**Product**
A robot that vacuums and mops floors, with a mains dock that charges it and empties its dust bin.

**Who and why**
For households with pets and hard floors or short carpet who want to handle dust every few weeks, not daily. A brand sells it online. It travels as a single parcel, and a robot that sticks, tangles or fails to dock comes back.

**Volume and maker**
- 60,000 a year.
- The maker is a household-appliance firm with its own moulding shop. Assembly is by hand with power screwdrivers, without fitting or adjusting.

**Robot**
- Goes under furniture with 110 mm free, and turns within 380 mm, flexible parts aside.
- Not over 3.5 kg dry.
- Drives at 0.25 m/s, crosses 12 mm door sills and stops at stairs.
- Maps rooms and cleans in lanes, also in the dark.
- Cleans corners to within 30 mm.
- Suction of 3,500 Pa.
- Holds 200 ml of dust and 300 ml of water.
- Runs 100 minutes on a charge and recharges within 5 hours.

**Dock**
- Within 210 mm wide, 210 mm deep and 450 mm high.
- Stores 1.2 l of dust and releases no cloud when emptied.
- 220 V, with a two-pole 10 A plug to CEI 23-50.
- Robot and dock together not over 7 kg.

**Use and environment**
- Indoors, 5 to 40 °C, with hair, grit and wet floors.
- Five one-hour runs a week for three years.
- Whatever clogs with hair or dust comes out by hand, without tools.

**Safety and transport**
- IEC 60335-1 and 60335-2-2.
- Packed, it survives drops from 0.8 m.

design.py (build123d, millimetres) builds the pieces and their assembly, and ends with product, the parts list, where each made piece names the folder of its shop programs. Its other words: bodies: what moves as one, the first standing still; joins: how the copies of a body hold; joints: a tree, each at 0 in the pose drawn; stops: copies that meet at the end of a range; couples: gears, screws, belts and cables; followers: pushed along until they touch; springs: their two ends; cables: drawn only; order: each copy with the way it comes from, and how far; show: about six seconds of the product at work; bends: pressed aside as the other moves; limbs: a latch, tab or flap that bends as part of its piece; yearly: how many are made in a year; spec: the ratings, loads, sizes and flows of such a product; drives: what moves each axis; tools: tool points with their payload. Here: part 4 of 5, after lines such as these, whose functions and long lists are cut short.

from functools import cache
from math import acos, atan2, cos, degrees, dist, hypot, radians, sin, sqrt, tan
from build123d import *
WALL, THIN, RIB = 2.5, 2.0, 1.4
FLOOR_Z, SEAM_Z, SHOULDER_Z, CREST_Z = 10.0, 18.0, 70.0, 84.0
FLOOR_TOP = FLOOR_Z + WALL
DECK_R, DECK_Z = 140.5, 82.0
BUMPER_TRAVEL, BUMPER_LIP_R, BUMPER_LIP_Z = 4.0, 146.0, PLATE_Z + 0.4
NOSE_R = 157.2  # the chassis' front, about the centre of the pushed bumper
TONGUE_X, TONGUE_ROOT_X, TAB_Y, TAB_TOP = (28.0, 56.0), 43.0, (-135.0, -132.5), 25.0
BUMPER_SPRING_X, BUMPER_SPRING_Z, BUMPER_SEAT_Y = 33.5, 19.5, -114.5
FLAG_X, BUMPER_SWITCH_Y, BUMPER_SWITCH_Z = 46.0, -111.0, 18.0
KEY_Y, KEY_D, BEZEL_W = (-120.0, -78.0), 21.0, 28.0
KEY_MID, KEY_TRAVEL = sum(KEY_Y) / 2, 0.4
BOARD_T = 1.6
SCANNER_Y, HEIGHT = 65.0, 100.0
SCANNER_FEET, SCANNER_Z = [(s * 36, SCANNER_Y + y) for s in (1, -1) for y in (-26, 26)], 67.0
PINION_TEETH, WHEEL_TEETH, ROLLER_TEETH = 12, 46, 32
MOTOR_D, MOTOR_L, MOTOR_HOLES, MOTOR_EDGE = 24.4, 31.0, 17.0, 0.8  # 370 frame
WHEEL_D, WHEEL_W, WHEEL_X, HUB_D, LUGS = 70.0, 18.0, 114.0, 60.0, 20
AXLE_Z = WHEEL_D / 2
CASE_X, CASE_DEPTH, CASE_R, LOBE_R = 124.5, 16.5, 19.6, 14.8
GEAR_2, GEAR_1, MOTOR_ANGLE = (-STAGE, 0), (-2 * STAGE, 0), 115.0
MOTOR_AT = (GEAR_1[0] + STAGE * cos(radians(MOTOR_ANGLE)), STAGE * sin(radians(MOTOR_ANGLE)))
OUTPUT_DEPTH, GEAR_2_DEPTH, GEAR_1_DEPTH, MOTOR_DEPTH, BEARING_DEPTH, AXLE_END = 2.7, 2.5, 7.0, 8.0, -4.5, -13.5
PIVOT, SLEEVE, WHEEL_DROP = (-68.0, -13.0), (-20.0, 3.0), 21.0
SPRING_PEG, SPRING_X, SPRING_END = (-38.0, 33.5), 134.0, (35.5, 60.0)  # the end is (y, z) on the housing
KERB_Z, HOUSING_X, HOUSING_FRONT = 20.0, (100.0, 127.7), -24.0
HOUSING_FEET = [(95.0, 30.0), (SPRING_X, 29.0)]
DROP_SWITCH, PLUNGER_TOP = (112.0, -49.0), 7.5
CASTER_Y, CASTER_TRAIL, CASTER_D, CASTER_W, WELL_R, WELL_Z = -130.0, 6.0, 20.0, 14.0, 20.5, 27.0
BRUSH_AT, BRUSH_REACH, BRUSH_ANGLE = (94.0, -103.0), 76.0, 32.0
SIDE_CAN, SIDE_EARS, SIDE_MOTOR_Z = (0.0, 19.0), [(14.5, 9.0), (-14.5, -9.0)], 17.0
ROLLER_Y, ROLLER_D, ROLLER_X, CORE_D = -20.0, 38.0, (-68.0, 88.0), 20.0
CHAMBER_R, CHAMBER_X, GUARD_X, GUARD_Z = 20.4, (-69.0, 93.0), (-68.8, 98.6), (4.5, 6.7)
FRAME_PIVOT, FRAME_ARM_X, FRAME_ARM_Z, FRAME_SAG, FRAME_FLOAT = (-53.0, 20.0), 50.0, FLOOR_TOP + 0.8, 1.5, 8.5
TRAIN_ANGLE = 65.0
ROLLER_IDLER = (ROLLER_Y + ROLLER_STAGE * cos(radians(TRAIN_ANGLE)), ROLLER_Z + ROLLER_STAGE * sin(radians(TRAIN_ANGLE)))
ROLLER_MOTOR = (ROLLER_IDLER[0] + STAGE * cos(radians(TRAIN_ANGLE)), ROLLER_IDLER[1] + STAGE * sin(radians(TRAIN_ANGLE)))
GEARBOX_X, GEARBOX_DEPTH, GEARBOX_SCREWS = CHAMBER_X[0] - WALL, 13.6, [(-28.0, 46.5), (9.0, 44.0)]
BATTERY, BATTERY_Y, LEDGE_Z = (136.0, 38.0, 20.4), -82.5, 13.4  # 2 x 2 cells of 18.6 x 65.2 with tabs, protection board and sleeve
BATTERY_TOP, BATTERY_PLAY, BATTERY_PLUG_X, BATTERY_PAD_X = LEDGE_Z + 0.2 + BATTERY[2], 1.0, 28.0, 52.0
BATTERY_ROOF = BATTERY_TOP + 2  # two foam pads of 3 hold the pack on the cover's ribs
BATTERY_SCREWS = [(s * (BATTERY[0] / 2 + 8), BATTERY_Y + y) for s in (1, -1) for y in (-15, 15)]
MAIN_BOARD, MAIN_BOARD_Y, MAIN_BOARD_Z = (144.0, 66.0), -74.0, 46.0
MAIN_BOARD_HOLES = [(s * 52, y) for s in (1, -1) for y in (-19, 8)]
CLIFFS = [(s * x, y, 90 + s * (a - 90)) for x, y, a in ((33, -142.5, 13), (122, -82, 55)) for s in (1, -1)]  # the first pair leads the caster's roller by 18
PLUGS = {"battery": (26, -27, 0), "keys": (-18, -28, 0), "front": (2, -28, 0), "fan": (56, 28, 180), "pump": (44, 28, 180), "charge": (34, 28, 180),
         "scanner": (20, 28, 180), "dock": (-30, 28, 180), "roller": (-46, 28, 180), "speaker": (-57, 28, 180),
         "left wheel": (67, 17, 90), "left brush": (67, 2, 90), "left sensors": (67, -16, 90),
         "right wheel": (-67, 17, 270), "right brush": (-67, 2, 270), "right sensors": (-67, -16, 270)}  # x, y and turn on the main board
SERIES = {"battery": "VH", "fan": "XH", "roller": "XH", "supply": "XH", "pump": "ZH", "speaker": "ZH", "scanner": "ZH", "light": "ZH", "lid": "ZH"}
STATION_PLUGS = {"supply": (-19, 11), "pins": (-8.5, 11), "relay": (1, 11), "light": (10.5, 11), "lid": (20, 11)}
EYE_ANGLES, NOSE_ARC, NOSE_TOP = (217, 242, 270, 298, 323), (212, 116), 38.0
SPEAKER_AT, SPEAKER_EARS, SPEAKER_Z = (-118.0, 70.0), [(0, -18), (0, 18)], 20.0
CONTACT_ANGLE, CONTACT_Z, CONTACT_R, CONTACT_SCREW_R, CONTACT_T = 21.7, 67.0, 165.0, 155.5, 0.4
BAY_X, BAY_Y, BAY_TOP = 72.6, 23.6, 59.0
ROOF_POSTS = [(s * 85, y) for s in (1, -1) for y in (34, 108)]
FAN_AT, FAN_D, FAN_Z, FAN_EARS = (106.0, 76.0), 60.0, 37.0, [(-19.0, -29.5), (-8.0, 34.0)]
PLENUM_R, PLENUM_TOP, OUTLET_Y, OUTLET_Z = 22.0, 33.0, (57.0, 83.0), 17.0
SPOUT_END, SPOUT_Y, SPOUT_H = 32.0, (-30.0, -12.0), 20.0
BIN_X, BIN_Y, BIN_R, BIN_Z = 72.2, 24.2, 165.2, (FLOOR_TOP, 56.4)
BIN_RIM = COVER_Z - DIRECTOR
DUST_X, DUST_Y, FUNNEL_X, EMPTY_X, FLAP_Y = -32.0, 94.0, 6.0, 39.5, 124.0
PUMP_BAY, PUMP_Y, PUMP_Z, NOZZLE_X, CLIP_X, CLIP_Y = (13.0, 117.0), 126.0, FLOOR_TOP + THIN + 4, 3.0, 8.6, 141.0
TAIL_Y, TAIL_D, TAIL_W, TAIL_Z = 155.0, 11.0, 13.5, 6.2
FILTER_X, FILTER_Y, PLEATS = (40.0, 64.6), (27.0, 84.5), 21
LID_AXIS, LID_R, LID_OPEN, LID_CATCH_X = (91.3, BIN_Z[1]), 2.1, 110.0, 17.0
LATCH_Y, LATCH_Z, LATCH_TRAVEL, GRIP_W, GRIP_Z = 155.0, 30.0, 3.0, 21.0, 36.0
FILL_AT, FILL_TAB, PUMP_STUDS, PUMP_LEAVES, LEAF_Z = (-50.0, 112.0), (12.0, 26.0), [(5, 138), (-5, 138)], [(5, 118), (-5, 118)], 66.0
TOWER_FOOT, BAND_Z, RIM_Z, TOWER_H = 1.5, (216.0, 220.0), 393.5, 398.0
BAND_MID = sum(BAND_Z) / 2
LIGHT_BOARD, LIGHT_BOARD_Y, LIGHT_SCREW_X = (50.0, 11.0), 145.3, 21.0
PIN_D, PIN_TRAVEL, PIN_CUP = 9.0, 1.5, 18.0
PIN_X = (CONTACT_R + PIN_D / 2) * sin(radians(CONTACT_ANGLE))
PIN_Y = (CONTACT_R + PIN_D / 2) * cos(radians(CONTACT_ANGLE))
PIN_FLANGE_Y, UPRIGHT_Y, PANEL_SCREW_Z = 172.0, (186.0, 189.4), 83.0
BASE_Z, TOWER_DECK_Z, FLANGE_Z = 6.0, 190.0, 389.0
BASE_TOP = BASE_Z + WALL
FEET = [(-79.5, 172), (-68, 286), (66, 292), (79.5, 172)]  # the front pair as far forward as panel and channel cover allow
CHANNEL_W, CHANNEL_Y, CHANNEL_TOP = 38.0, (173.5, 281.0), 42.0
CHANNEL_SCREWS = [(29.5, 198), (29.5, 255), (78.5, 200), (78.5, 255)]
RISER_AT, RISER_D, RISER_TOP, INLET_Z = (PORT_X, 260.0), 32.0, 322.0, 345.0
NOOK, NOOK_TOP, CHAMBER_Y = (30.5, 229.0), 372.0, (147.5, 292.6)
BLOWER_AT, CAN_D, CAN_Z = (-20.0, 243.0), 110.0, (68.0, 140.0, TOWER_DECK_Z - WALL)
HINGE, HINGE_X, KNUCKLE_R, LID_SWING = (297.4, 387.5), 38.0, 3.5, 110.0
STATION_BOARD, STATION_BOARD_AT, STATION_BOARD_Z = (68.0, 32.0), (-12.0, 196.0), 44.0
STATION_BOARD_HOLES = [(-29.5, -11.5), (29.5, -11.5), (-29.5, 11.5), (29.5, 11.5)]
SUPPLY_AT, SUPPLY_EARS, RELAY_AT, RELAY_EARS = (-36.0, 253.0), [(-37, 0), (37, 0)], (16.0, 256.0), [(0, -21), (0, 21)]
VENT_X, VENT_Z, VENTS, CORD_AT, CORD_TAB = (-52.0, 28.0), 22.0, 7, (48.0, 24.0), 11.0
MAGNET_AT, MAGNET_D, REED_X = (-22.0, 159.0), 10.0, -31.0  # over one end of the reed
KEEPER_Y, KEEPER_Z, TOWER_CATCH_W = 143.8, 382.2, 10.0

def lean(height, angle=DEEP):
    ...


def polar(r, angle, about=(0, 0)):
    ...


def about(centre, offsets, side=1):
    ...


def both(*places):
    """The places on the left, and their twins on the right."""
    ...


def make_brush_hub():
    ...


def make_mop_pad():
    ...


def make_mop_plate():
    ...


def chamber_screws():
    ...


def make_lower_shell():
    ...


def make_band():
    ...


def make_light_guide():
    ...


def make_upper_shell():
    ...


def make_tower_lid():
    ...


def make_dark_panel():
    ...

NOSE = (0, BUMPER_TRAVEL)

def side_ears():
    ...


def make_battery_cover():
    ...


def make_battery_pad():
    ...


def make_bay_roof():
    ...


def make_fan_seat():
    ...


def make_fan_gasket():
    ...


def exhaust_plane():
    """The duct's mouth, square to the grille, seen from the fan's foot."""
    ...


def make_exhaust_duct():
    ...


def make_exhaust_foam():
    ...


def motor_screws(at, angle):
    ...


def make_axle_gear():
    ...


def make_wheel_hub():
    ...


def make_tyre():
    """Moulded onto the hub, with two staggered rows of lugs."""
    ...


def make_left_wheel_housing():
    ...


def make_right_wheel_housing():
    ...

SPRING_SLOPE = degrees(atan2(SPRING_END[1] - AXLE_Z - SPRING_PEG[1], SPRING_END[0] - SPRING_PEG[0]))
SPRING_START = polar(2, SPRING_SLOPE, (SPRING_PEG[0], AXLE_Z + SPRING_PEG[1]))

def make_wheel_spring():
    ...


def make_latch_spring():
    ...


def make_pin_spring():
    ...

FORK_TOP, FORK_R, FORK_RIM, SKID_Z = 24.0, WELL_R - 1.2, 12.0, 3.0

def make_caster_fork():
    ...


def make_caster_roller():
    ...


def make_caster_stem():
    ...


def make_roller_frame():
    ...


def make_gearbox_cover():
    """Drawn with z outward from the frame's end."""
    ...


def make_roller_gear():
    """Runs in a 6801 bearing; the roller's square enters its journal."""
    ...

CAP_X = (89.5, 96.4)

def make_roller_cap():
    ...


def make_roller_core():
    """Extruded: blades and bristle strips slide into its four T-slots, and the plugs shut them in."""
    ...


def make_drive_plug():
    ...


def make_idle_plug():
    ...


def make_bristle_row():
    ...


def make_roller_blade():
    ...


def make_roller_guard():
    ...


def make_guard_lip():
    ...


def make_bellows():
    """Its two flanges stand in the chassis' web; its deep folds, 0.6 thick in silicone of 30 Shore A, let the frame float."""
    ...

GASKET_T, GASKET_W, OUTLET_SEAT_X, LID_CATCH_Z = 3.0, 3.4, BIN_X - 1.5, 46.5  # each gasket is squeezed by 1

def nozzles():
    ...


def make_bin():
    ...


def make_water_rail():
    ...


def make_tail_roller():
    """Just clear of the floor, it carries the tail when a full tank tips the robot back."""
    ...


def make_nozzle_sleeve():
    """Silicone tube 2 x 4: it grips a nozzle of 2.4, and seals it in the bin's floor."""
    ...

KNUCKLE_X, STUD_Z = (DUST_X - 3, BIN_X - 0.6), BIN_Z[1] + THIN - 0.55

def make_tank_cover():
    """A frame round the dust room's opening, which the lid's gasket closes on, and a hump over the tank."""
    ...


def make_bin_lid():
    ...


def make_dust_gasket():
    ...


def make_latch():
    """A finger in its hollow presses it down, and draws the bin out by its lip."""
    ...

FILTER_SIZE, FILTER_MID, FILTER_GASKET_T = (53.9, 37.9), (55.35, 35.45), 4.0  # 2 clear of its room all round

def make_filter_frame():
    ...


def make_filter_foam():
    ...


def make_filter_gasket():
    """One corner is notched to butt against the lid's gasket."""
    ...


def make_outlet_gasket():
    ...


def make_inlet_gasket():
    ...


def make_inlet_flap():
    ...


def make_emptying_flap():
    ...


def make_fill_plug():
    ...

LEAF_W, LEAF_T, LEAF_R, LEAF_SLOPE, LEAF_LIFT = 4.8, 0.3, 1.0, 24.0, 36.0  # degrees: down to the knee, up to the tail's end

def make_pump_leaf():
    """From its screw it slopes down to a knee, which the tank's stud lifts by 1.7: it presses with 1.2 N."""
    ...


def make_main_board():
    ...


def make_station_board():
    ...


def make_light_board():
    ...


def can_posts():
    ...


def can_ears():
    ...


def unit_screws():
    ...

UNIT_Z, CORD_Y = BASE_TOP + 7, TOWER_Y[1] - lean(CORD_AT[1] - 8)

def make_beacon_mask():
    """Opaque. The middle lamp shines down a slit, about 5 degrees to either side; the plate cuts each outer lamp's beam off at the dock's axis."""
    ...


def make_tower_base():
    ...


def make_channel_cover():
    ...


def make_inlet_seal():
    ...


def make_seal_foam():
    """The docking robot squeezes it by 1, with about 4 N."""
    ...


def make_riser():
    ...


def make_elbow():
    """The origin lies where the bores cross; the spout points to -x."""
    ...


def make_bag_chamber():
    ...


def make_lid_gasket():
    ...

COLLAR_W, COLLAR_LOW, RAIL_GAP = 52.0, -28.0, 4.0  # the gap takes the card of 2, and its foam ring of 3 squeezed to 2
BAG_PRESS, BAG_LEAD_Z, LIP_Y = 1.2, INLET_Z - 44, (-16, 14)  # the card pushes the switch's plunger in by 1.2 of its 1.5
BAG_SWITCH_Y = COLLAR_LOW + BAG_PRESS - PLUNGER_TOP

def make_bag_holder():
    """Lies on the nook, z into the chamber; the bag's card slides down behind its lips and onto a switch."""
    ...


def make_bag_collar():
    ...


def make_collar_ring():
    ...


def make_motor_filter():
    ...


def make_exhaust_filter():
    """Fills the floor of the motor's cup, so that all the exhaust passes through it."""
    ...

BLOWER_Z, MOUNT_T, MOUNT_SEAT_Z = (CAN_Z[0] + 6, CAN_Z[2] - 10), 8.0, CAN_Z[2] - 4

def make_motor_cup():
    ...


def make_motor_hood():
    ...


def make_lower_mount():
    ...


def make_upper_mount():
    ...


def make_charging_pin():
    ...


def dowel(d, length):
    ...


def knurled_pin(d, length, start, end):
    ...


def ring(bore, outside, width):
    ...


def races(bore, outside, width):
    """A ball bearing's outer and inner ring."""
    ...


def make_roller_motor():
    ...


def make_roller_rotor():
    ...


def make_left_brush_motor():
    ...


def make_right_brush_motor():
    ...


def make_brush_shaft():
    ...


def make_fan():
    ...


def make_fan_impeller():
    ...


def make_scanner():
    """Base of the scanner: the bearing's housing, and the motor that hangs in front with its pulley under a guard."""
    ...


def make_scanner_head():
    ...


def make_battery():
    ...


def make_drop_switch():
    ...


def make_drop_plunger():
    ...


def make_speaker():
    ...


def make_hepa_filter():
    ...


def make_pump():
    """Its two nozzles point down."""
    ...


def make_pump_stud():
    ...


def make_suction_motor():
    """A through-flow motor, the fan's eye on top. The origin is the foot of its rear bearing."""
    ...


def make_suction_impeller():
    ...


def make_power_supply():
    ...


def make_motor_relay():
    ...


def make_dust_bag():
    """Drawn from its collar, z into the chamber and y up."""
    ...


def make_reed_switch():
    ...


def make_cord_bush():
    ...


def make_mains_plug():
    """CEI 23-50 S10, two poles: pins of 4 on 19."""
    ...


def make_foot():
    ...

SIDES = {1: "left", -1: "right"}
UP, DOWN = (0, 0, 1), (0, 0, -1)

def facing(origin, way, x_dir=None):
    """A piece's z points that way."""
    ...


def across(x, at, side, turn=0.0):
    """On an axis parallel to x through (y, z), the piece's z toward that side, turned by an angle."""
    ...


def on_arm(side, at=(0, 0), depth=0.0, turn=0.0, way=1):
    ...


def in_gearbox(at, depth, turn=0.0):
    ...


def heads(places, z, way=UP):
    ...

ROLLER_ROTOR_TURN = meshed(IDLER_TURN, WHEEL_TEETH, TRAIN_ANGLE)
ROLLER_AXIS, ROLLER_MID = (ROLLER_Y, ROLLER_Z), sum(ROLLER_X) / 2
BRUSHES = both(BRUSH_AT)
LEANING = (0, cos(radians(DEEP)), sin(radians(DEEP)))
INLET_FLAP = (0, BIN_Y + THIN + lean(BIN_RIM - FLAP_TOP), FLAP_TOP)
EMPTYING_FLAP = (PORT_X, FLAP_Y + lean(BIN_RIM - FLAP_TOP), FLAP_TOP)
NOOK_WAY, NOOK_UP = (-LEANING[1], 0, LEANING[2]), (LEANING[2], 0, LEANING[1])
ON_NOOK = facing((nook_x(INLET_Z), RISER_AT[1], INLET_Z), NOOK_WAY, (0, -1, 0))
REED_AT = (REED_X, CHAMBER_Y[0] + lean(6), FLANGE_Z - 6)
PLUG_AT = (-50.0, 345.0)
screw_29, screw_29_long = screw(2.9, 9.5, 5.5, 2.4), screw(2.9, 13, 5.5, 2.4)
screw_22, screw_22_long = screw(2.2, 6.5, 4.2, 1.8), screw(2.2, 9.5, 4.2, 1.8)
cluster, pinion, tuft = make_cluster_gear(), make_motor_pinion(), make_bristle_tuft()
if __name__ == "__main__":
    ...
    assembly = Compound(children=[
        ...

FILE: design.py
        *[on_arm(s) * gear for gear in [make_axle_gear()] for s in SIDES],  # Axle gear
        *[on_arm(s, depth=BEARING_DEPTH) * races(8, 16, 5)[0] for s in SIDES],  # Axle bearing outer ring
        *[on_arm(s, depth=BEARING_DEPTH) * races(8, 16, 5)[1] for s in SIDES],  # Axle bearing inner ring
        *[on_arm(s) * make_wheel_hub() for s in SIDES],  # Wheel hub
        *[on_arm(s) * tyre for tyre in [make_tyre()] for s in SIDES],  # Tyre
        *[on_arm(s, depth=AXLE_END - THIN, way=-1) * screw_29 for s in SIDES],  # Wheel screw
        *[on_arm(s, PIVOT, SLEEVE[0] - 4.4) * knurled_pin(4, 32, 28, 31.6) for s in SIDES],  # Arm pin
        Location() * make_left_wheel_housing(),  # Left wheel housing-1
        Location() * make_right_wheel_housing(),  # Right wheel housing-1
        *[at * screw_29 for at in heads(both(*HOUSING_FEET), KERB_Z + WALL)],  # Housing screw
        *[facing((s * SPRING_X, *SPRING_START), (0, *polar(1, SPRING_SLOPE))) * make_wheel_spring() for s in SIDES],  # Wheel spring
        *[Pos(x, y, FLOOR_TOP) * make_drop_switch() for x, y in both(DROP_SWITCH)],  # Drop switch
        *[Pos(x, y, FLOOR_TOP) * make_drop_plunger() for x, y in both(DROP_SWITCH)],  # Drop switch plunger
        Pos(0, CASTER_Y) * make_caster_fork(),  # Caster fork-1
        Pos(0, CASTER_Y, FORK_TOP - WALL - 0.15) * make_caster_stem(),  # Caster stem-1
        across(0, (CASTER_Y + CASTER_TRAIL, CASTER_D / 2), 1) * make_caster_roller(),  # Caster roller-1
        *[across(-10, at, 1) * knurled_pin(2.5, 20, 17.2, 19.6) for at in ((CASTER_Y + CASTER_TRAIL, CASTER_D / 2), (TAIL_Y, TAIL_Z))],  # Caster pin
        Pos(*BRUSHES[0], SIDE_MOTOR_Z) * make_left_brush_motor(),  # Left brush motor-1
        Pos(*BRUSHES[1], SIDE_MOTOR_Z) * make_right_brush_motor(),  # Right brush motor-1
        *[at * screw_22 for at in heads(side_ears(), SIDE_MOTOR_Z + THIN)],  # Brush motor screw
        *[Pos(*at, SIDE_MOTOR_Z) * Rot(Z=BRUSH_ANGLE) * make_brush_shaft() for at in BRUSHES],  # Brush shaft
        *[Pos(at) * Rot(Z=BRUSH_ANGLE) * make_brush_hub() for at in BRUSHES],  # Side brush hub
        *[Pos(at) * Rot(Z=BRUSH_ANGLE + a) * tuft for at in BRUSHES for a in (0, 120, 240)],  # Bristle tuft
        Location() * make_roller_frame(),  # Roller frame-1
        *[across(s * (FRAME_ARM_X - 6), FRAME_PIVOT, s) * knurled_pin(3, 12, 0.4, 3.6) for s in SIDES],  # Frame pin
        in_gearbox((0, 0), 0, 180) * make_gearbox_cover(),  # Roller gearbox cover-1
        *[across(CHAMBER_X[0], at, 1) * screw_22_long for at in GEARBOX_SCREWS],  # Gearbox screw
        in_gearbox(ROLLER_MOTOR, -WALL, TRAIN_ANGLE) * make_roller_motor(),  # Roller motor-1
        in_gearbox(ROLLER_MOTOR, -WALL, ROLLER_ROTOR_TURN) * make_roller_rotor(),  # Roller rotor-1
        in_gearbox(ROLLER_AXIS, 0) * make_roller_gear(),  # Roller gear-1
        in_gearbox(ROLLER_AXIS, -1.2) * races(12, 21, 5)[0],  # Drive bearing outer ring-1
        in_gearbox(ROLLER_AXIS, -1.2) * races(12, 21, 5)[1],  # Drive bearing inner ring-1
        across(ROLLER_X[0] + THIN, ROLLER_AXIS, 1) * make_roller_core(),  # Roller core-1
        across(ROLLER_X[0] + THIN, ROLLER_AXIS, 1) * make_drive_plug(),  # Drive plug-1
        across(ROLLER_X[1] - THIN, ROLLER_AXIS, -1) * make_idle_plug(),  # Idle plug-1
        *[across(ROLLER_MID, ROLLER_AXIS, 1, a) * make_bristle_row() for a in (0, 180)],  # Bristle row
        *[across(ROLLER_MID, ROLLER_AXIS, 1, a) * make_roller_blade() for a in (90, 270)],  # Roller blade
        across(CAP_X[0] - 8, ROLLER_AXIS, 1) * dowel(3, 12),  # Roller pin-1
        across(CAP_X[0], ROLLER_AXIS, 1) * races(3, 10, 4)[0],  # Idle bearing outer ring-1
        across(CAP_X[0], ROLLER_AXIS, 1) * races(3, 10, 4)[1],  # Idle bearing inner ring-1
        Location() * make_roller_cap(),  # Roller cap-1
        Location() * make_roller_guard(),  # Roller guard-1
        Pos(ROLLER_MID, ROLLER_Y + 17, GUARD_Z[0]) * make_guard_lip(),  # Guard lip-1
        Location() * make_bellows(),  # Roller bellows-1
        Pos(0, BATTERY_Y, BATTERY_TOP - BATTERY[2] / 2) * make_battery(),  # Battery-1
        *[Pos(s * BATTERY_PAD_X, BATTERY_Y, BATTERY_ROOF - 3) * make_battery_pad() for s in SIDES],  # Battery pad
        Location() * make_battery_cover(),  # Battery cover-1
        *[at * screw_22 for at in heads(BATTERY_SCREWS, FLOOR_Z + 1.9, DOWN)],  # Battery screw
        Pos(0, MAIN_BOARD_Y, MAIN_BOARD_Z) * make_main_board(),  # Main board-1
        *[at * screw_29 for at in heads(about((0, MAIN_BOARD_Y), MAIN_BOARD_HOLES), MAIN_BOARD_Z + BOARD_T)],  # Main board screw
        Pos(*SPEAKER_AT, SPEAKER_Z) * make_speaker(),  # Speaker-1
        *[at * screw_22 for at in heads(about(SPEAKER_AT, SPEAKER_EARS), SPEAKER_Z + 1.6)],  # Speaker screw
        Location() * make_fan_seat(),  # Fan seat-1
        Pos(*FAN_AT, PLENUM_TOP + THIN) * make_fan_gasket(),  # Fan gasket-1
        Pos(*FAN_AT, FAN_Z) * make_fan(),  # Fan-1
        Pos(*FAN_AT, FAN_Z + SPOUT_H - 2) * make_fan_impeller(),  # Fan impeller-1
        *[at * screw_29_long for at in heads(about(FAN_AT, FAN_EARS), FAN_Z + 1.8)],  # Fan screw
        Pos(*FAN_AT, FAN_Z) * make_exhaust_duct(),  # Exhaust duct-1
        Pos(*FAN_AT, FAN_Z) * exhaust_plane().location * make_exhaust_foam(),  # Exhaust foam-1
        Location() * make_bay_roof(),  # Bay roof-1
        *[at * screw_29 for at in heads(ROOF_POSTS, BAY_TOP + THIN)],  # Roof screw
        *[Pos(*at, LEAF_Z) * make_pump_leaf() for at in PUMP_LEAVES],  # Pump leaf
        *[at * screw_22 for at in heads(PUMP_LEAVES, LEAF_Z + LEAF_T)],  # Leaf screw
        Pos(0, SCANNER_Y, SCANNER_Z) * make_scanner(),  # Scanner-1
        Pos(0, SCANNER_Y, SCANNER_Z) * Rot(Z=45) * make_scanner_head(),  # Scanner head-1
        *[at * screw_29 for at in heads(SCANNER_FEET, SCANNER_Z + 2.4)],  # Scanner screw
        Location() * make_bin(),  # Bin-1
        Location() * make_tank_cover(),  # Tank cover-1
        Location() * make_bin_lid(),  # Bin lid-1
        Pos(Z=BIN_Z[1] - GASKET_T) * make_dust_gasket(),  # Bin lid gasket-1
        *[across(x, LID_AXIS, s) * knurled_pin(2, 8, 0.4, 3.6) for x, s in zip(KNUCKLE_X, (1, -1))],  # Bin lid pin
        Location() * make_latch(),  # Bin latch-1
        Pos(0, LATCH_Y, BIN_Z[0] + THIN) * make_latch_spring(),  # Latch spring-1
        Location() * make_filter_frame(),  # Filter frame-1
        across(FILTER_X[0] + 1.5, (0, 0), 1) * make_filter_foam(),  # Filter foam-1
        across((sum(FILTER_X) - FILTER_GASKET_T) / 2, (0, 0), 1) * make_filter_gasket(),  # Filter gasket-1
        across(OUTLET_SEAT_X, (0, 0), 1) * make_outlet_gasket(),  # Outlet gasket-1
        facing((0, BIN_Y + lean(BIN_RIM), 0), -Vector(LEANING), (1, 0, 0)) * make_inlet_gasket(),  # Inlet gasket-1
        Location() * make_hepa_filter(),  # HEPA filter-1
        facing(INLET_FLAP, LEANING, (-1, 0, 0)) * make_inlet_flap(),  # Inlet flap-1
        facing(EMPTYING_FLAP, LEANING, (-1, 0, 0)) * make_emptying_flap(),  # Emptying flap-1
        Pos(Z=BIN_Z[1]) * make_fill_plug(),  # Fill plug-1
        Pos(0, PUMP_Y, PUMP_Z) * make_pump(),  # Water pump-1
        *[Pos(*at, BIN_Z[0] + THIN) * make_nozzle_sleeve() for at in nozzles()],  # Nozzle sleeve
        Location() * make_water_rail(),  # Water rail-1
        across(0, (TAIL_Y, TAIL_Z), 1) * make_tail_roller(),  # Tail roller-1
        *[Pos(*at, STUD_Z) * make_pump_stud() for at in PUMP_STUDS],  # Pump stud
        Location() * make_mop_plate(),  # Mop plate-1
        Location() * make_mop_pad(),  # Mop pad-1
        Location() * make_tower_base(),  # Tower base-1
        *[Pos(*at, 3) * make_foot() for at in FEET],  # Foot
        Location() * make_channel_cover(),  # Channel cover-1
        *[at * screw_29 for at in heads(CHANNEL_SCREWS, BASE_Z - THIN, DOWN)],  # Channel screw
        Location() * make_inlet_seal(),  # Inlet seal-1
        Location() * make_seal_foam(),  # Seal foam-1
        Location() * make_dark_panel(),  # Dark panel-1
        Location() * make_beacon_mask(),  # Beacon mask-1
        *[facing((s * PIN_X, UPRIGHT_Y[1] - lean(PANEL_SCREW_Z - BASE_TOP), PANEL_SCREW_Z), (0, 1, 0)) * screw_29 for s in SIDES],  # Panel screw
        *[facing((s * PIN_X, PIN_Y, CONTACT_Z), (0, 1, 0)) * make_charging_pin() for s in SIDES],  # Charging pin
        *[facing((s * PIN_X, PIN_FLANGE_Y + 1.6, CONTACT_Z), (0, 1, 0)) * make_pin_spring() for s in SIDES],  # Pin spring
        Pos(*STATION_BOARD_AT, STATION_BOARD_Z) * make_station_board(),  # Station board-1
        *[at * screw_29 for at in heads(about(STATION_BOARD_AT, STATION_BOARD_HOLES), STATION_BOARD_Z + BOARD_T)],  # Station board screw
        Pos(*SUPPLY_AT, UNIT_Z) * make_power_supply(),  # Power supply-1
        Pos(*RELAY_AT, UNIT_Z) * make_motor_relay(),  # Motor relay-1
        *[at * screw_29 for at in heads(unit_screws(), UNIT_Z + 2.4)],  # Supply screw
        Pos(*BLOWER_AT, CAN_Z[0] + WALL) * make_exhaust_filter(),  # Exhaust filter-1
        Pos(BLOWER_AT) * make_motor_cup(),  # Motor cup-1
        *[at * screw_29 for at in heads(can_posts(), CAN_Z[0] + WALL)],  # Cup screw
        Pos(*BLOWER_AT, CAN_Z[0] + WALL) * make_lower_mount(),  # Lower motor mount-1
        Pos(*BLOWER_AT, BLOWER_Z[0]) * make_suction_motor(),  # Suction motor-1
        facing((*BLOWER_AT, BLOWER_Z[1] - 17), DOWN) * make_suction_impeller(),  # Suction impeller-1
        Pos(*BLOWER_AT, MOUNT_SEAT_Z - MOUNT_T) * make_upper_mount(),  # Upper motor mount-1
        Pos(BLOWER_AT) * make_motor_hood(),  # Motor hood-1
        *[at * screw_29 for at in heads(can_ears(), CAN_Z[1] + WALL)],  # Hood screw
        Pos(*RISER_AT, CHANNEL_TOP) * make_riser(),  # Riser-1
        Location() * make_lower_shell(),  # Lower shell-1
        facing((CORD_AT[0], CORD_Y, CORD_AT[1]), (0, 1, 0)) * make_cord_bush(),  # Cord bush-1
        Pos(PLUG_AT) * Rot(Z=90) * make_mains_plug(),  # Mains plug-1
        Location() * make_band(),  # Band-1
        Location() * make_light_guide(),  # Light guide-1
        facing((0, LIGHT_BOARD_Y + BOARD_T, BAND_MID), (0, -1, 0), (1, 0, 0)) * make_light_board(),  # Light board-1
        *[facing((s * LIGHT_SCREW_X, LIGHT_BOARD_Y + BOARD_T, BAND_MID), (0, 1, 0)) * screw_22 for s in SIDES],  # Light board screw
        Location() * make_upper_shell(),  # Upper shell-1
        Location() * make_bag_chamber(),  # Bag chamber-1
        *[at * screw_29_long for at in heads(chamber_screws(), TOWER_DECK_Z + THIN)],  # Chamber screw
        Pos(*RISER_AT, INLET_Z) * make_elbow(),  # Elbow-1
        ON_NOOK * make_bag_holder(),  # Bag holder-1
        ON_NOOK * facing((0, BAG_SWITCH_Y, THIN + 3), (0, 1, 0), (1, 0, 0)) * make_drop_switch(),  # Bag switch-1
        ON_NOOK * facing((0, BAG_SWITCH_Y - BAG_PRESS, THIN + 3), (0, 1, 0), (1, 0, 0)) * make_drop_plunger(),  # Bag switch plunger-1
        ON_NOOK * Pos(Z=THIN + RAIL_GAP - 5) * make_collar_ring(),  # Collar ring-1
        ON_NOOK * Pos(Z=THIN + RAIL_GAP - 2) * make_bag_collar(),  # Bag collar-1
        ON_NOOK * Pos(Z=THIN + RAIL_GAP) * make_dust_bag(),  # Dust bag-1
        Pos(*BLOWER_AT, TOWER_DECK_Z + THIN) * make_motor_filter(),  # Motor filter-1
        facing(REED_AT, LEANING, (1, 0, 0)) * make_reed_switch(),  # Lid switch-1
        Location() * make_tower_lid(),  # Tower lid-1
        Pos(Z=RIM_Z + 0.3 - 4) * make_lid_gasket(),  # Lid gasket-1
        Pos(*MAGNET_AT, RIM_Z + 0.3 - 3) * ring(0, MAGNET_D, 3),  # Lid magnet-1
        *[across(s * (HINGE_X - 12), HINGE, s) * knurled_pin(3, 24, 8, 16) for s in SIDES],  # Hinge pin
    ])


# ======== The product

GREY, DARK, BLACK, SMOKE = "#9b9b9b plastic", "#333333 plastic", "#141414 plastic", "#7d8a92 plastic"
STAGE_RATIO, ROLLER_RATIO = WHEEL_TEETH / PINION_TEETH, ROLLER_TEETH / PINION_TEETH


def made(material, finish, *names, **more):
    return {name: {"folder": name.lower().replace(" ", "_"), "material": material, "finish": finish, **more} for name in names}


def standard(size, *names):
    return {name: {"bought": size} for name in names}


def bought(name, material, finish, **grams):
    return {piece.replace("_", " "): {"bought": name, "material": material, "finish": finish, "grams": g} for piece, g in grams.items()}


def tapped(places, z0, z1):
    return [{"male": False, "d": 3, "pitch": 0.5, "from": [x, y, z0], "to": [x, y, z1]} for x, y in places]


def run(name, first, last=None):
    """The copies first to last of a piece, or 1 to first."""
    return [f"{name}-{k}" for k in (range(first, last + 1) if last else range(1, first + 1))]


def one(*names, k=1):
    return [f"{name}-{k}" for name in names]


def put(copies, way=UP, travel=60):
    return {"put": [copies] if isinstance(copies, str) else copies, "from": list(way), "travel": travel}


def group(name, first, *steps):
    return {"group": name, "steps": [{"put": [first] if isinstance(first, str) else first}, *steps]}


def joint(name, kind, on, at, axis, **more):
    return {"name": name, "type": kind, "on": on, "moves": more.pop("moves", name), "at": list(at), "axis": list(axis), **more}

def lead(d, colours, start, way, *points, end, row=(1, 0, 0), twist=0.0):
    """Cores side by side, one for each colour: from start, where they lie in a row and leave along way, through the points to the last,
    which they enter along end. A point may name its body; else it lies on the one before. The row turns by twist on its way."""
    body, stops = None, []
    for point in (start, *points):
        body = point[0] if isinstance(point[0], str) else body
        stops.append((body, Vector(point[-3:])))
    ways = [Vector(w).normalized() for w in (way, *[b[1] - a[1] for a, b in zip(stops, stops[2:])], end)]
    rows = [Vector(row)]
    for before, after in zip(ways, ways[1:]):
        bend = before.cross(after)
        rows.append(rows[-1].rotate(Axis((0, 0, 0), bend), before.get_angle(after)) if bend.length > 1e-6 else rows[-1])
    rows = [r.rotate(Axis((0, 0, 0), w), twist * k / len(points)) for k, (r, w) in enumerate(zip(rows, ways))]
    cores, short = colours.split(), lambda vector: [round(v, 2) for v in vector]
    return [{"d": d, "finish": f"{colour} plastic",
             "through": [[body, short(at + across_row * d * (k - (len(cores) - 1) / 2)), short(w)] for (body, at), w, across_row in zip(stops, ways, rows)]}
            for k, colour in enumerate(cores)]


def socket_height(name):
    return 4.5 if SERIES.get(name) == "ZH" else 6


def from_plug(name, d, colours, *points, end=DOWN, pin=0.0):
    """pin: how far along the socket the cores leave it."""
    x, y, turn = PLUGS[name]
    start = (*polar(pin, turn, (x, MAIN_BOARD_Y + y)), MAIN_BOARD_Z + BOARD_T + socket_height(name))
    return lead(d, colours, ("robot", *start), UP, *points, end=end, row=(*polar(1, turn), 0))


def from_station(name, d, colours, *points, end=DOWN, pin=0.0, twist=0.0):
    x, y = about(STATION_BOARD_AT, [STATION_PLUGS[name]])[0]
    return lead(d, colours, ("tower", x + pin, y, STATION_BOARD_Z + BOARD_T + socket_height(name)), UP, *points, end=end, twist=twist)


pieces = {
    **made("ABS", GREY, "Top shell", "Deck", "Turret cap", "Turret top", "Bumper", "Key", "Band", "Tower lid"),
    **made("ABS V0", GREY, "Lower shell", "Upper shell"),
    **made("ABS", "#b4b4b4 plastic", "Key bezel"),
    **made("ABS", DARK, "Chassis", "Bumper strip", "Battery cover", "Bay roof", "Fan seat", "Left gearcase", "Right gearcase", "Wheel hub",
           "Left wheel housing", "Right wheel housing", "Roller frame", "Roller gearbox cover", "Roller core", "Drive plug", "Idle plug",
           "Filter frame", "Water rail", "Riser", "Elbow", "Bag chamber", "Bag holder"),
    **made("ABS", BLACK, "Beacon mask"),
    **made("ABS V0", DARK, "Tower base"),
    **made("PP V0", DARK, "Motor cup", "Motor hood"),
    **made("PC", BLACK, "Bumper window", "Dark panel"),
    **made("PC", "white plastic", "Light guide"),
    **made("PC", "clear", "Channel cover"),
    **made("ABS", SMOKE, "Bin", "Tank cover", "Bin lid", "Mop plate"),
    **made("ABS", "#d9731a plastic", "Roller guard"),
    **made("acetal (POM)", "white plastic", "Cluster gear", "Caster roller", "Tail roller", "Roller cap"),
    **made("acetal (POM)", DARK, "Left gearcase cover", "Right gearcase cover"),
    **made("acetal (POM)", "#d9731a plastic", "Bin latch"),
    **made("PA6", "#d8d2bc plastic", "Motor pinion", "Axle gear", "Roller gear"),
    **made("PA6", BLACK, "Caster fork"),
    **made("TPE", "black rubber", "Tyre", "Side brush hub"),
    **made("rubber EPDM", "black rubber", "Guard lip", "Exhaust duct", "Inlet flap", "Emptying flap", "Inlet seal", "Lower motor mount"),
    **made("rubber EPDM", "#d9731a plastic", "Roller blade"),
    **made("silicone", "#3a9ad9 plastic", "Fill plug"),
    **made("silicone", "black rubber", "Roller bellows"),
    **made("silicone", "clear silicone", "Nozzle sleeve"),
    **made("foam", "#2a2a2a plastic", "Fan gasket", "Exhaust foam", "Filter foam", "Motor filter", "Exhaust filter", "Lid gasket", "Battery pad"),
    **made("foam", "#2a2a2a plastic", "Filter gasket", "Outlet gasket", "Inlet gasket", "Bin lid gasket", "Collar ring", "Seal foam", "Upper motor mount"),  # closed cells
    **made("felt", "#4b8dbd plastic", "Mop pad"),
    **made("card", "#b07a3c plastic", "Bag collar"),
    **made("brass C260", "nickel", "Charging contact", "Charging pin"),
    **made("phosphor bronze", "nickel", "Pump leaf"),
    **made("cold-heading steel C10C", "zinc steel", "Caster stem"),
    **made("stainless steel 304", "stainless steel", "Wheel spring", "Bumper spring", "Latch spring", "Pin spring"),
    **made("FR4", "green plastic", "Main board", "Key board", "Station board", "Light board"),
    **standard("TAPPING 2.9x9.5", "Shell screw", "Wheel screw", "Housing screw", "Main board screw", "Roof screw", "Scanner screw", "Channel screw",
               "Panel screw", "Station board screw", "Supply screw", "Cup screw", "Hood screw"),
    **standard("TAPPING 2.9x13", "Fan screw", "Chamber screw"),
    **standard("TAPPING 2.2x6.5", "Key board screw", "Turret screw", "Contact screw", "Switch screw", "Brush motor screw", "Battery screw",
               "Speaker screw", "Cliff sensor screw", "Leaf screw", "Light board screw"),
    **standard("TAPPING 2.2x9.5", "Strip screw", "Gearcase screw", "Gearbox screw"),
    **standard("ISO7045 M3x6", "Motor screw, nylon patch"),
    **standard("ISO2338 2x16", "Gear pin"), **standard("ISO2338 3x12", "Roller pin"),
    **bought("knurled pin 4 x 32, knurled at one end", "stainless steel", "stainless steel", Arm_pin=3.2),
    **bought("knurled pin 3 x 12, knurled at one end", "stainless steel", "stainless steel", Frame_pin=0.7),
    **bought("knurled pin 2.5 x 20, knurled at one end", "stainless steel", "stainless steel", Caster_pin=0.8),
    **bought("knurled pin 2 x 8, knurled at one end", "stainless steel", "stainless steel", Bin_lid_pin=0.2),
    **bought("knurled pin 3 x 24, knurled in the middle", "stainless steel", "stainless steel", Hinge_pin=1.3),
    **standard("BEARING 688", "Axle bearing outer ring", "Axle bearing inner ring"),
    **standard("BEARING 6801", "Drive bearing outer ring", "Drive bearing inner ring"),
    **standard("BEARING 623", "Idle bearing outer ring", "Idle bearing inner ring"),
    **standard("FOOT 10x3", "Foot"), **standard("MAGNET 10x3", "Lid magnet"),
    **bought("brushed DC motor 370, 12 V 6 W 5600 rpm, with magnetic encoder and suppression capacitor", "steel", "zinc steel", Wheel_motor=42, Wheel_rotor=16),
    **bought("brushed DC motor 370, 14.4 V 12 W 12500 rpm, with suppression capacitor", "steel", "zinc steel", Roller_motor=42, Roller_rotor=16),
    **bought("side brush gear motor 12 V 1.5 W, 50:1, with necked square shaft and suppression capacitor", "acetal", "white plastic", Left_brush_motor=44, Right_brush_motor=44, Brush_shaft=3),
    **bought("brushless blower motor 14.4 V 30 W 28000 rpm 4000 Pa, with volute, driver and tachometer", "PBT", "#e4e4e0 plastic", Fan=88, Fan_impeller=24),
    **bought("360 degree laser scanner 5 V 2 W, with belt motor and encoder", "ABS", BLACK, Scanner=105, Scanner_head=70),
    **bought("universal suction motor 220 V 900 W, with fan, thermal cut-out and suppression", "steel", "zinc steel", Suction_motor=680, Suction_impeller=260),
    **bought("tactile switch 6 x 6 x 11", "PA6", BLACK, Key_switch=0.2, Key_switch_plunger=0.1),
    **bought("plunger microswitch 6 x 6", "PA6", BLACK, Drop_switch=0.4, Drop_switch_plunger=0.1),
    **bought("lithium-ion battery 14.4 V 3.5 Ah 10 A, four 18650 cells, with protection and thermistor", "PVC", "#1f7fd0 plastic", Battery=210),
    **bought("slotted optical switch 3.3 V", "PC", BLACK, Bumper_switch=1),
    **bought("infrared cliff sensor 3.3 V", "PC", BLACK, Cliff_sensor=2),
    **bought("infrared proximity sensor 3.3 V", "PC", "#1e6b3c plastic", Wall_sensor=2),
    **bought("pair of infrared receivers 38 kHz 3.3 V in a divided holder", "PC", BLACK, Dock_receiver=2),
    **bought("speaker 28 mm 8 ohm 1 W", "ABS", BLACK, Speaker=8),
    **bought("diaphragm water pump 5 V 1 W", "POM", "white plastic", Water_pump=14),
    **bought("knurled contact stud 4 x 3.2, with head", "brass", "nickel", Pump_stud=0.4),
    **bought("pleated HEPA filter 51 x 35 x 20", "paper", "white plastic", HEPA_filter=9),
    **bought("nylon bristle tuft", "PA6", BLACK, Bristle_tuft=0.8),
    **bought("nylon bristle strip, 12 high on a T-back of 4.2 x 1.6", "PA6", "#d8d8d8 plastic", Bristle_row=3),
    **bought("enclosed power supply 220 V to 20 V 24 W, class II, with fuse", "PC", BLACK, Power_supply=85),
    **bought("enclosed relay module 250 V 10 A with fuse, 20 V coil", "PC", "#1d4f9c plastic", Motor_relay=22),
    **bought("nonwoven dust bag 1.4 l", "fabric", "white plastic", Dust_bag=14),
    **bought("sealed plunger microswitch 6 x 6, with leads", "PA6", BLACK, Bag_switch=0.9, Bag_switch_plunger=0.1),
    **bought("reed switch", "PA6", BLACK, Lid_switch=1),
    **bought("strain relief grommet with cord clamp, for a 12 mm hole", "PA6", BLACK, Cord_bush=2),
    **bought("two-pole mains plug CEI 23-50, 250 V 10 A, on its cord", "PVC", BLACK, Mains_plug=22),
}
pieces["Wheel motor"]["threads"] = pieces["Roller motor"]["threads"] = tapped(motor_screws((0, 0), 0), 0, -4)
pieces["Bristle tuft"]["flexible"] = pieces["Pump leaf"]["flexible"] = True

bodies = {
    "tower": ["Tower base-1"],
    "tower lid": one("Tower lid", "Lid gasket", "Lid magnet"),
    "tower fan": one("Suction impeller"),
    "bag": one("Bag collar", "Collar ring", "Dust bag"),
    "bag switch": one("Bag switch plunger"),
    "robot": [*one("Chassis", "Top shell", "Deck", "Key bezel", "Key board", "Turret cap", "Turret top", "Dock receiver", "Left wheel housing", "Right wheel housing",
                   "Caster stem", "Left brush motor", "Right brush motor", "Battery", "Battery cover", "Main board", "Speaker", "Fan seat", "Fan gasket", "Fan",
                   "Exhaust duct", "Exhaust foam", "Roller bellows", "Bay roof", "Scanner"),
              *[c for name in ("Key switch", "Key board screw", "Charging contact", "Contact screw", "Bumper spring", "Bumper switch", "Switch screw", "Arm pin",
                               "Wheel spring", "Drop switch", "Frame pin", "Battery pad", "Speaker screw", "Fan screw", "Pump leaf", "Leaf screw") for c in run(name, 2)],
              *[c for name in ("Turret screw", "Cliff sensor", "Cliff sensor screw", "Housing screw", "Brush motor screw", "Battery screw", "Main board screw", "Roof screw", "Scanner screw")
                for c in run(name, 4)],
              *run("Wall sensor", 5), *run("Shell screw", 6)],
    "bumper": [*one("Bumper", "Bumper window", "Bumper strip"), *run("Strip screw", 6)],
    "start key": one("Key", "Key switch plunger"),
    "home key": one("Key", "Key switch plunger", k=2),
    "scanner": one("Scanner head"),
    "fan": one("Fan impeller"),
    "caster": one("Caster fork", "Caster pin"),
    "caster roller": one("Caster roller"),
    "roller frame": [*one("Roller frame", "Roller gearbox cover", "Roller motor", "Drive bearing outer ring", "Idle bearing outer ring", "Roller cap", "Roller guard",
                          "Guard lip"), "Gear pin-5", *run("Gearbox screw", 2), *run("Motor screw, nylon patch", 5, 6)],
    "roller": [*one("Roller gear", "Drive bearing inner ring", "Idle bearing inner ring", "Roller core", "Drive plug", "Idle plug", "Roller pin"),
               *run("Bristle row", 2), *run("Roller blade", 2)],
    "roller idler": ["Cluster gear-5"],
    "roller rotor": ["Roller rotor-1", "Motor pinion-3"],
    "bin": [*one("Bin", "Tank cover", "Latch spring", "Filter frame", "Filter foam", "Filter gasket", "HEPA filter", "Inlet gasket", "Outlet gasket", "Inlet flap", "Emptying flap", "Fill plug", "Water pump",
                 "Water rail", "Mop plate", "Mop pad"), *run("Bin lid pin", 2), *run("Pump stud", 2), *run("Nozzle sleeve", 2), "Caster pin-2"],
    "tail roller": one("Tail roller"),
    "bin latch": one("Bin latch"),
    "bin lid": one("Bin lid", "Bin lid gasket"),
}

X, Y, WEST, FORE = (1, 0, 0), (0, 1, 0), (-1, 0, 0), (0, -1, 0)
AWAY, CATCH_BEND = 400, 5.5  # the robot has left the tower; degrees by which a lid's catch gives
joints = [
    # the robot drives freely on its wheels
    joint("travel", "slide", "tower", (0, 0, AXLE_Z), FORE, moves="robot", range=[0, AWAY], loose=True),
    joint("tower lid", "hinge", "tower", (0, *HINGE), WEST, range=[0, LID_SWING], holds_by="hand", after={"tower catch": CATCH_BEND}),
    joint("tower fan", "hinge", "tower", (*BLOWER_AT, BLOWER_Z[1]), UP),
    joint("bag", "slide", "tower", (NOOK[0], RISER_AT[1], INLET_Z), NOOK_UP, range=[0, 180], comes_out=True, holds_by="hand",  # lifted out by its card
          after={"tower catch": CATCH_BEND, "tower lid": LID_SWING}),
    joint("bag switch", "slide", "tower", (NOOK[0], RISER_AT[1], INLET_Z + BAG_SWITCH_Y), NOOK_UP, range=[0, BAG_PRESS]),
    joint("bumper", "slide", "robot", (0, TAB_Y[0], SEAM_Z), Y, range=[0, BUMPER_TRAVEL]),
    joint("start key", "slide", "robot", (0, KEY_Y[0], DECK_Z), DOWN, range=[0, KEY_TRAVEL], holds_by=one("Key switch", "Key switch plunger")),
    joint("home key", "slide", "robot", (0, KEY_Y[1], DECK_Z), DOWN, range=[0, KEY_TRAVEL], holds_by=one("Key switch", "Key switch plunger", k=2)),
    joint("scanner", "hinge", "robot", (0, SCANNER_Y, SCANNER_Z), UP),
    joint("fan", "hinge", "robot", (*FAN_AT, FAN_Z + SPOUT_H), UP),
    joint("caster", "hinge", "robot", (0, CASTER_Y, FORK_TOP), UP),
    joint("caster roller", "hinge", "caster", (0, CASTER_Y + CASTER_TRAIL, CASTER_D / 2), X),
    joint("roller frame", "hinge", "robot", (0, *FRAME_PIVOT), X, range=[-FRAME_SAG, FRAME_FLOAT], lifted=True, holds_by="load"),  # the floor carries it on its bristles
    joint("roller", "hinge", "roller frame", (ROLLER_MID, *ROLLER_AXIS), X),
    joint("roller idler", "hinge", "roller frame", (GEARBOX_X - 8, *ROLLER_IDLER), X),
    joint("roller rotor", "hinge", "roller frame", (GEARBOX_X, *ROLLER_MOTOR), X),
    joint("bin", "slide", "robot", (0, DUST_Y, BIN_Z[0]), Y, range=[0, 150], comes_out=True, after={"travel": AWAY, "bin latch": LATCH_TRAVEL}),
    joint("bin latch", "slide", "bin", (0, LATCH_Y, LATCH_Z), DOWN, range=[0, LATCH_TRAVEL]),
    joint("tail roller", "hinge", "bin", (0, TAIL_Y, TAIL_Z), X),
    joint("bin lid", "hinge", "bin", (0, *LID_AXIS), WEST, range=[0, LID_OPEN], holds_by="hand", after={"travel": AWAY, "bin latch": LATCH_TRAVEL, "bin": 150, "bin catch": CATCH_BEND}),
]
stops = [
    {"joint": "tower lid", "at": 0, "between": one("Lid gasket", "Bag chamber")},
    {"joint": "tower lid", "at": LID_SWING, "between": one("Tower lid", "Upper shell")},
    {"joint": "bag", "at": 0, "between": one("Bag collar", "Bag holder")},
    *[{"joint": "bumper", "at": at, "between": one("Bumper strip", "Chassis")} for at in (0, BUMPER_TRAVEL)],
    {"joint": "roller frame", "at": -FRAME_SAG, "between": one("Roller frame", "Chassis")},
    {"joint": "roller frame", "at": FRAME_FLOAT, "between": one("Roller guard", "Chassis")},
    {"joint": "bin", "at": 0, "between": one("Bin", "Chassis")},
    {"joint": "bin latch", "at": 0, "between": one("Bin latch", "Tank cover")},
    {"joint": "bin latch", "at": LATCH_TRAVEL, "between": one("Bin latch", "Bin")},
    {"joint": "bin lid", "at": 0, "between": one("Bin lid gasket", "Tank cover")},
    {"joint": "bin lid", "at": LID_OPEN, "between": one("Bin lid", "Tank cover")},
]
couples = [
    {"follows": "roller idler", "drive": "roller", "ratio": -ROLLER_RATIO, "between": ["Cluster gear-5", "Roller gear-1"]},
    {"follows": "roller rotor", "drive": "roller idler", "ratio": -STAGE_RATIO, "between": ["Motor pinion-3", "Cluster gear-5"]},
]
drives = [
    {"joint": "roller", "by": one("Roller motor", "Roller rotor"), "rated": 0.06, "peak": 0.2, "speed": 7200},
    {"joint": "scanner", "by": one("Scanner", "Scanner head"), "rated": 0.004, "peak": 0.01, "speed": 1980},
    {"joint": "fan", "by": one("Fan", "Fan impeller"), "rated": 0.008, "peak": 0.02, "speed": 168000},
    {"joint": "tower fan", "by": one("Suction motor", "Suction impeller"), "rated": 0.17, "peak": 0.4, "speed": 180000},
]
springs = [{"copy": "Latch spring-1", "from": ["bin", [0, LATCH_Y, BIN_Z[0] + THIN]], "to": ["bin latch", [0, LATCH_Y, LATCH_Z]]}]
joins = [
    *[[*one(a, b), how] for a, b, how in (
        ("Deck", "Top shell", "glue"), ("Turret top", "Turret cap", "glue"), ("Bumper window", "Bumper", "weld"), ("Dock receiver", "Top shell", "glue"),
        ("Caster stem", "Chassis", "press"), ("Caster pin", "Caster fork", "press"), ("Drive bearing outer ring", "Roller frame", "press"),
        ("Drive bearing inner ring", "Roller gear", "press"), ("Idle bearing outer ring", "Roller cap", "press"), ("Idle bearing inner ring", "Roller pin", "press"),
        ("Roller pin", "Idle plug", "press"), ("Idle plug", "Roller core", "glue"), ("Drive plug", "Roller core", "glue"), ("Roller guard", "Roller frame", "snap"),
        ("Guard lip", "Roller guard", "glue"), ("Exhaust duct", "Fan", "press"), ("Exhaust foam", "Exhaust duct", "glue"),
        ("Tank cover", "Bin", "weld"), ("HEPA filter", "Filter frame", "press"), ("Inlet flap", "Bin", "glue"),
        ("Emptying flap", "Bin", "glue"), ("Inlet gasket", "Bin", "glue"), ("Outlet gasket", "Bin", "glue"), ("Filter gasket", "Filter frame", "glue"),
        ("Fill plug", "Tank cover", "snap"), ("Bin lid gasket", "Bin lid", "glue"), ("Water rail", "Bin", "glue"),  # the rail with solvent cement
        ("Mop plate", "Bin", "snap"), ("Mop pad", "Mop plate", "glue"),  # the pad sticks on hook tape
        ("Inlet seal", "Tower base", "glue"), ("Seal foam", "Inlet seal", "glue"), ("Riser", "Tower base", "glue"), ("Elbow", "Bag chamber", "glue"), ("Bag holder", "Bag chamber", "glue"),
        ("Collar ring", "Bag collar", "glue"), ("Dust bag", "Bag collar", "glue"), ("Motor filter", "Bag chamber", "press"), ("Exhaust filter", "Motor cup", "press"), ("Fan gasket", "Fan seat", "glue"),
        ("Lid switch", "Bag chamber", "glue"), ("Bag switch", "Bag holder", "glue"), ("Beacon mask", "Dark panel", "glue"),
        ("Lid gasket", "Tower lid", "glue"), ("Lid magnet", "Tower lid", "glue"), ("Light guide", "Band", "glue"),
        ("Cord bush", "Tower base", "snap"), ("Lower motor mount", "Motor cup", "press"), ("Suction motor", "Lower motor mount", "press"),
        ("Upper motor mount", "Motor hood", "press"))],
    ["Gear pin-5", "Roller frame-1", "press"], ["Motor pinion-3", "Roller rotor-1", "press"],
    *[[copy, "Chassis-1", "press"] for copy in run("Arm pin", 2) + run("Frame pin", 2)],
    *[[copy, "Chassis-1", "glue"] for copy in run("Wall sensor", 5) + run("Drop switch", 2)],  # hot melt
    ["Caster pin-2", "Water rail-1", "press"],
    *[[copy, "Water pump-1", "press"] for copy in run("Nozzle sleeve", 2)],
    *[[copy, "Chassis-1", "glue"] for copy in run("Battery pad", 2)],
    *[[copy, "Tower base-1", "glue"] for copy in run("Foot", 4)],
    *[[copy, "Tank cover-1", "press"] for copy in run("Bin lid pin", 2) + run("Pump stud", 2)],
    *[[copy, "Bag chamber-1", "press"] for copy in run("Hinge pin", 2)],
    *[[copy, "Key board-1", "solder"] for copy in run("Key switch", 2)],
    *[[*one("Key", "Key switch plunger", k=k), "press"] for k in (1, 2)],
]
limbs = [
    *[{"name": name.lower(), "of": f"{name}-1", "box": [[-40, -40, -1], [40, -6, 3]], "at": [x, y + t, z - 6], "axis": X, "range": [0, 60]}
      for name, (x, y, z), t in (("Inlet flap", INLET_FLAP, 1), ("Emptying flap", EMPTYING_FLAP, 2))],
    {"name": "tower catch", "of": "Tower lid-1", "box": [[-7, KEEPER_Y - 2, KEEPER_Z - 4], [7, KEEPER_Y + 3, RIM_Z - 0.5]],
     "at": [0, KEEPER_Y + 0.9, RIM_Z - 0.5], "axis": X, "range": [0, CATCH_BEND]},
    {"name": "bin catch", "of": "Bin lid-1", "box": [[LID_CATCH_X - 7, BIN_Y - 2, LID_CATCH_Z - 3], [LID_CATCH_X + 7, BIN_Y, BIN_Z[1] - 0.3]],
     "at": [LID_CATCH_X, BIN_Y - 0.8, BIN_Z[1] - 0.3], "axis": WEST, "range": [0, CATCH_BEND]},
]
followers = [{"joint": "bag switch", "between": one("Bag switch plunger", "Bag collar"), "toward": 1}]
modules, side_cables = [], []

for k, (s, side) in enumerate(SIDES.items(), 1):
    Side, out, inward = side.capitalize(), (s, 0, 0), (-s, 0, 0)
    case, cover, housing, brush_motor = one(f"{Side} gearcase", f"{Side} gearcase cover", f"{Side} wheel housing", f"{Side} brush motor")
    motor, rotor, pinion_copy, axle, outer, inner, hub, tyre_copy, wheel_screw = one(
        "Wheel motor", "Wheel rotor", "Motor pinion", "Axle gear", "Axle bearing outer ring", "Axle bearing inner ring", "Wheel hub", "Tyre", "Wheel screw", k=k)
    (gear_1, gear_2), pins, fixings = (run(name, 2 * k - 1, 2 * k) for name in ("Cluster gear", "Gear pin", "Motor screw, nylon patch"))
    case_screws, tufts = run("Gearcase screw", 3 * k - 2, 3 * k), run("Bristle tuft", 3 * k - 2, 3 * k)
    arm, wheel, brush, pin, switch = (f"{side} {name}" for name in ("arm", "wheel", "brush", "pin", "drop switch"))
    on_case = lambda at, depth=0.0: (s * (CASE_X + depth), at[0], AXLE_Z + at[1])
    bodies.update({arm: [case, cover, motor, outer, *pins, *fixings, *case_screws], wheel: [axle, inner, hub, tyre_copy, wheel_screw],
                   f"{side} gear 1": [gear_1], f"{side} gear 2": [gear_2], f"{side} rotor": [rotor, pinion_copy], switch: [f"Drop switch plunger-{k}"],
                   brush: [*one("Brush shaft", "Side brush hub", k=k), *tufts], pin: [f"Charging pin-{k}"]})
    joints += [
        # the wheel drops on its spring when the robot is lifted or passes a hollow
        joint(arm, "hinge", "robot", on_case(PIVOT, -8), WEST, range=[0, WHEEL_DROP], lifted=True),
        joint(wheel, "hinge", arm, (s * WHEEL_X, 0, AXLE_Z), X),
        joint(f"{side} gear 2", "hinge", arm, on_case(GEAR_2, 6), X),
        joint(f"{side} gear 1", "hinge", arm, on_case(GEAR_1, 11), X),
        joint(f"{side} rotor", "hinge", arm, on_case(MOTOR_AT, MOTOR_DEPTH), X),
        joint(switch, "slide", "robot", (s * DROP_SWITCH[0], DROP_SWITCH[1], KERB_Z), DOWN, range=[0, 1.5]),
        joint(brush, "hinge", "robot", (s * BRUSH_AT[0], BRUSH_AT[1], SIDE_MOTOR_Z), (0, 0, -s)),
        joint(pin, "slide", "tower", (s * PIN_X, PIN_FLANGE_Y, CONTACT_Z), Y, range=[-PIN_TRAVEL, PIN_TRAVEL], after={"travel": AWAY}),
    ]
    stops += [{"joint": arm, "at": 0, "between": [case, housing]}, {"joint": arm, "at": WHEEL_DROP, "between": [case, "Chassis-1"]},
              {"joint": pin, "at": -PIN_TRAVEL, "between": [f"Charging pin-{k}", "Dark panel-1"]},
              {"joint": pin, "at": PIN_TRAVEL, "between": [f"Charging pin-{k}", "Tower base-1"]}]
    couples += [{"follows": f"{side} {follows}", "drive": f"{side} {drive}", "ratio": -STAGE_RATIO, "between": between}
                for follows, drive, between in (("gear 2", "wheel", [gear_2, axle]), ("gear 1", "gear 2", [gear_1, gear_2]), ("rotor", "gear 1", [pinion_copy, gear_1]))]
    followers += [{"joint": switch, "between": [f"Drop switch plunger-{k}", case], "toward": -1}]
    drives += [{"joint": wheel, "by": [motor, rotor], "rated": 0.2, "peak": 0.5, "speed": 490},
               {"joint": brush, "by": [brush_motor, f"Brush shaft-{k}"], "rated": 0.03, "peak": 0.08, "speed": 900}]
    springs += [
        {"copy": f"Wheel spring-{k}", "from": [arm, [s * SPRING_X, *SPRING_START]], "to": ["robot", [s * SPRING_X, *SPRING_END]]},
        {"copy": f"Bumper spring-{k}", "from": ["bumper", [s * BUMPER_SPRING_X, TAB_Y[1], BUMPER_SPRING_Z]], "to": ["robot", [s * BUMPER_SPRING_X, BUMPER_SEAT_Y, BUMPER_SPRING_Z]]},
        {"copy": f"Pin spring-{k}", "from": [pin, [s * PIN_X, PIN_FLANGE_Y + 1.6, CONTACT_Z]], "to": ["tower", [s * PIN_X, UPRIGHT_Y[0] + 0.5, CONTACT_Z]]},
    ]
    joins += [[outer, case, "press"], [inner, axle, "press"], [pinion_copy, rotor, "press"], [tyre_copy, hub, "overmould"], *[[p, case, "press"] for p in pins],
              *[[f"Side brush hub-{k}", t, "overmould"] for t in tufts], [f"Side brush hub-{k}", f"Brush shaft-{k}", "snap"]]
    modules += [
        group(f"{side} wheel", hub, put(tyre_copy, out, 30)),
        group(arm, case, put([outer, inner], out), put(pins, out), put([motor, rotor], inward), put(fixings, out), put(axle, out), put(gear_2, out), put(pinion_copy, out),
              put(gear_1, out), put(cover, out), put(case_screws, out), put(f"@{side} wheel", inward), put(wheel_screw, inward)),
        group(brush, f"Side brush hub-{k}", *[put(t, (*polar(1, BRUSH_ANGLE + 120 * i), 0), 20) for i, t in enumerate(tufts)]),
    ]
    eye = lambda a: (s * abs(polar(NOSE_R - 3.7, a)[0]), polar(NOSE_R - 3.7, a, NOSE)[1], NOSE_TOP + 12)
    encoder = on_case(polar(9, MOTOR_ANGLE + 180, MOTOR_AT), MOTOR_DEPTH - MOTOR_L - 5)
    sensors, pole = f"{side} sensors", "red" if s > 0 else "black"
    side_cables += [
        from_plug(f"{side} wheel", 1.0, "red black orange white blue grey", (s * 76, -56, 64), (s * 86, -50, 54), (arm, *encoder), end=out),
        from_plug(f"{side} brush", 1.1, "red black", (s * 78, -77, 63), (s * (BRUSH_AT[0] - 3), BRUSH_AT[1] + SIDE_CAN[1] + 6, SIDE_MOTOR_Z + 30)),
        from_plug(sensors, 0.8, "red white black", (s * 76, -103, 63), (s * 70, -124, 46), (s * 42, -138, 36), (s * CLIFFS[0][0], CLIFFS[0][1], FLOOR_TOP + 9.5), pin=-2 * s),
        from_plug(sensors, 0.8, "red white black", (s * 88, -98, 64), (s * 114, -88, 46), (s * CLIFFS[2][0], CLIFFS[2][1], FLOOR_TOP + 9.5), pin=s),
        from_plug(sensors, 0.8, "red blue black", (s * 58, -106, 62), (s * 50, -115, 44), (s * FLAG_X, BUMPER_SWITCH_Y - 5.3, BUMPER_SWITCH_Z + 5), pin=-7 * s),
        from_plug(sensors, 0.8, "red grey black", (s * 75, -107, 65), (s * 71, -124, 56), eye(298), end=(s * 0.47, -0.88, 0), pin=-4.5 * s),
        from_plug(sensors, 0.8, "red grey black", (s * 84, -92, 67), (s * 110, -82, 58), eye(323), end=(s * 0.8, -0.6, 0), pin=4 * s),
        from_plug(sensors, 0.8, "orange black", (s * 76, -82, 58), (s * 82, -62, 34), (s * 96, -52, 18), (s * (DROP_SWITCH[0] - 3), DROP_SWITCH[1], FLOOR_TOP + 4.2),
                  end=out, pin=7 * s),
        from_plug("charge", 1.6, pole, (34 + s * 8, -30, 66), (s * 50, 20, 71), (s * 50, 100, 71), (s * 62, 118, 70), (s * 84, 98, 71), (s * 112, 90, 71), (s * 106, 103, 71),
                  (s * 76, 122, 69), (s * 56, 130, 69), (s * 55.5, 139.5, CONTACT_Z + 4), end=(s * 0.37, 0.93, 0), pin=-2 * s),
        from_plug("roller", 1.4, pole, (-40, -36 + s, 64), (-26, -18 + 7 * s, 58 + 8 * s), ("roller frame", CHAMBER_X[0] + MOTOR_L + 4, *polar(9 * s, TRAIN_ANGLE, ROLLER_MOTOR)),
                  end=WEST, pin=-1.25 * s),
        from_plug("pump", 1.1, pole, (46 + s, -28, 64), (46 + s, 20, 66), (46 + s, 96, 66), (28, 109 + s, 70), (s * PUMP_LEAVES[0][0], PUMP_LEAVES[0][1] - 4.6, LEAF_Z + LEAF_T), pin=-0.75 * s),
        lead(1.1, pole, ("bin", s * PUMP_STUDS[0][0], PUMP_STUDS[0][1], STUD_Z - 3.2), DOWN, (s * 6, 141, 38), (s * 5.4, 139, 27), (s * 4.6, 136, 37), (s * 3.6, PUMP_Y + 4.8, PUMP_Z + 27), end=FORE),
        from_station("pins", 1.6, pole, (s * 6 - 20, 207 + s * 3, 63), (s * 30 - 10, 204, 66), (s * 54, 203, 65), (pin, s * PIN_X, UPRIGHT_Y[1] + 2, CONTACT_Z), end=FORE, pin=-2 * s),
    ]

order = [
    *modules,
    group("brush roller", "Roller core-1", put("Drive plug-1", WEST), put(run("Bristle row", 2) + run("Roller blade", 2), X, 160), put("Idle plug-1", X), put("Roller pin-1", X)),
    group("roller cap", "Roller cap-1", put(one("Idle bearing outer ring", "Idle bearing inner ring"), WEST)),
    group("roller module", "Roller frame-1", put(one("Drive bearing outer ring", "Drive bearing inner ring"), WEST), put("Gear pin-5", WEST),
          put(one("Roller motor", "Roller rotor"), X, 180), put(run("Motor screw, nylon patch", 5, 6), WEST), put("Roller gear-1", WEST), put("Motor pinion-3", WEST),
          put("Cluster gear-5", WEST), put("Roller gearbox cover-1", WEST), put(run("Gearbox screw", 2), X, 180), put("Roller bellows-1", Y),
          {"put": ["@brush roller"], "path": [[4.8, 0, 0], [0, 0, -60]]}, put("@roller cap", X)),
    group("guard", "Roller guard-1", put("Guard lip-1", DOWN)),
    group("caster", "Caster fork-1", put("Caster stem-1", DOWN), put("Caster roller-1", DOWN), put("Caster pin-1", X)),
    group("fan", one("Fan", "Fan impeller"), put("Exhaust duct-1", X), put("Exhaust foam-1", X)),
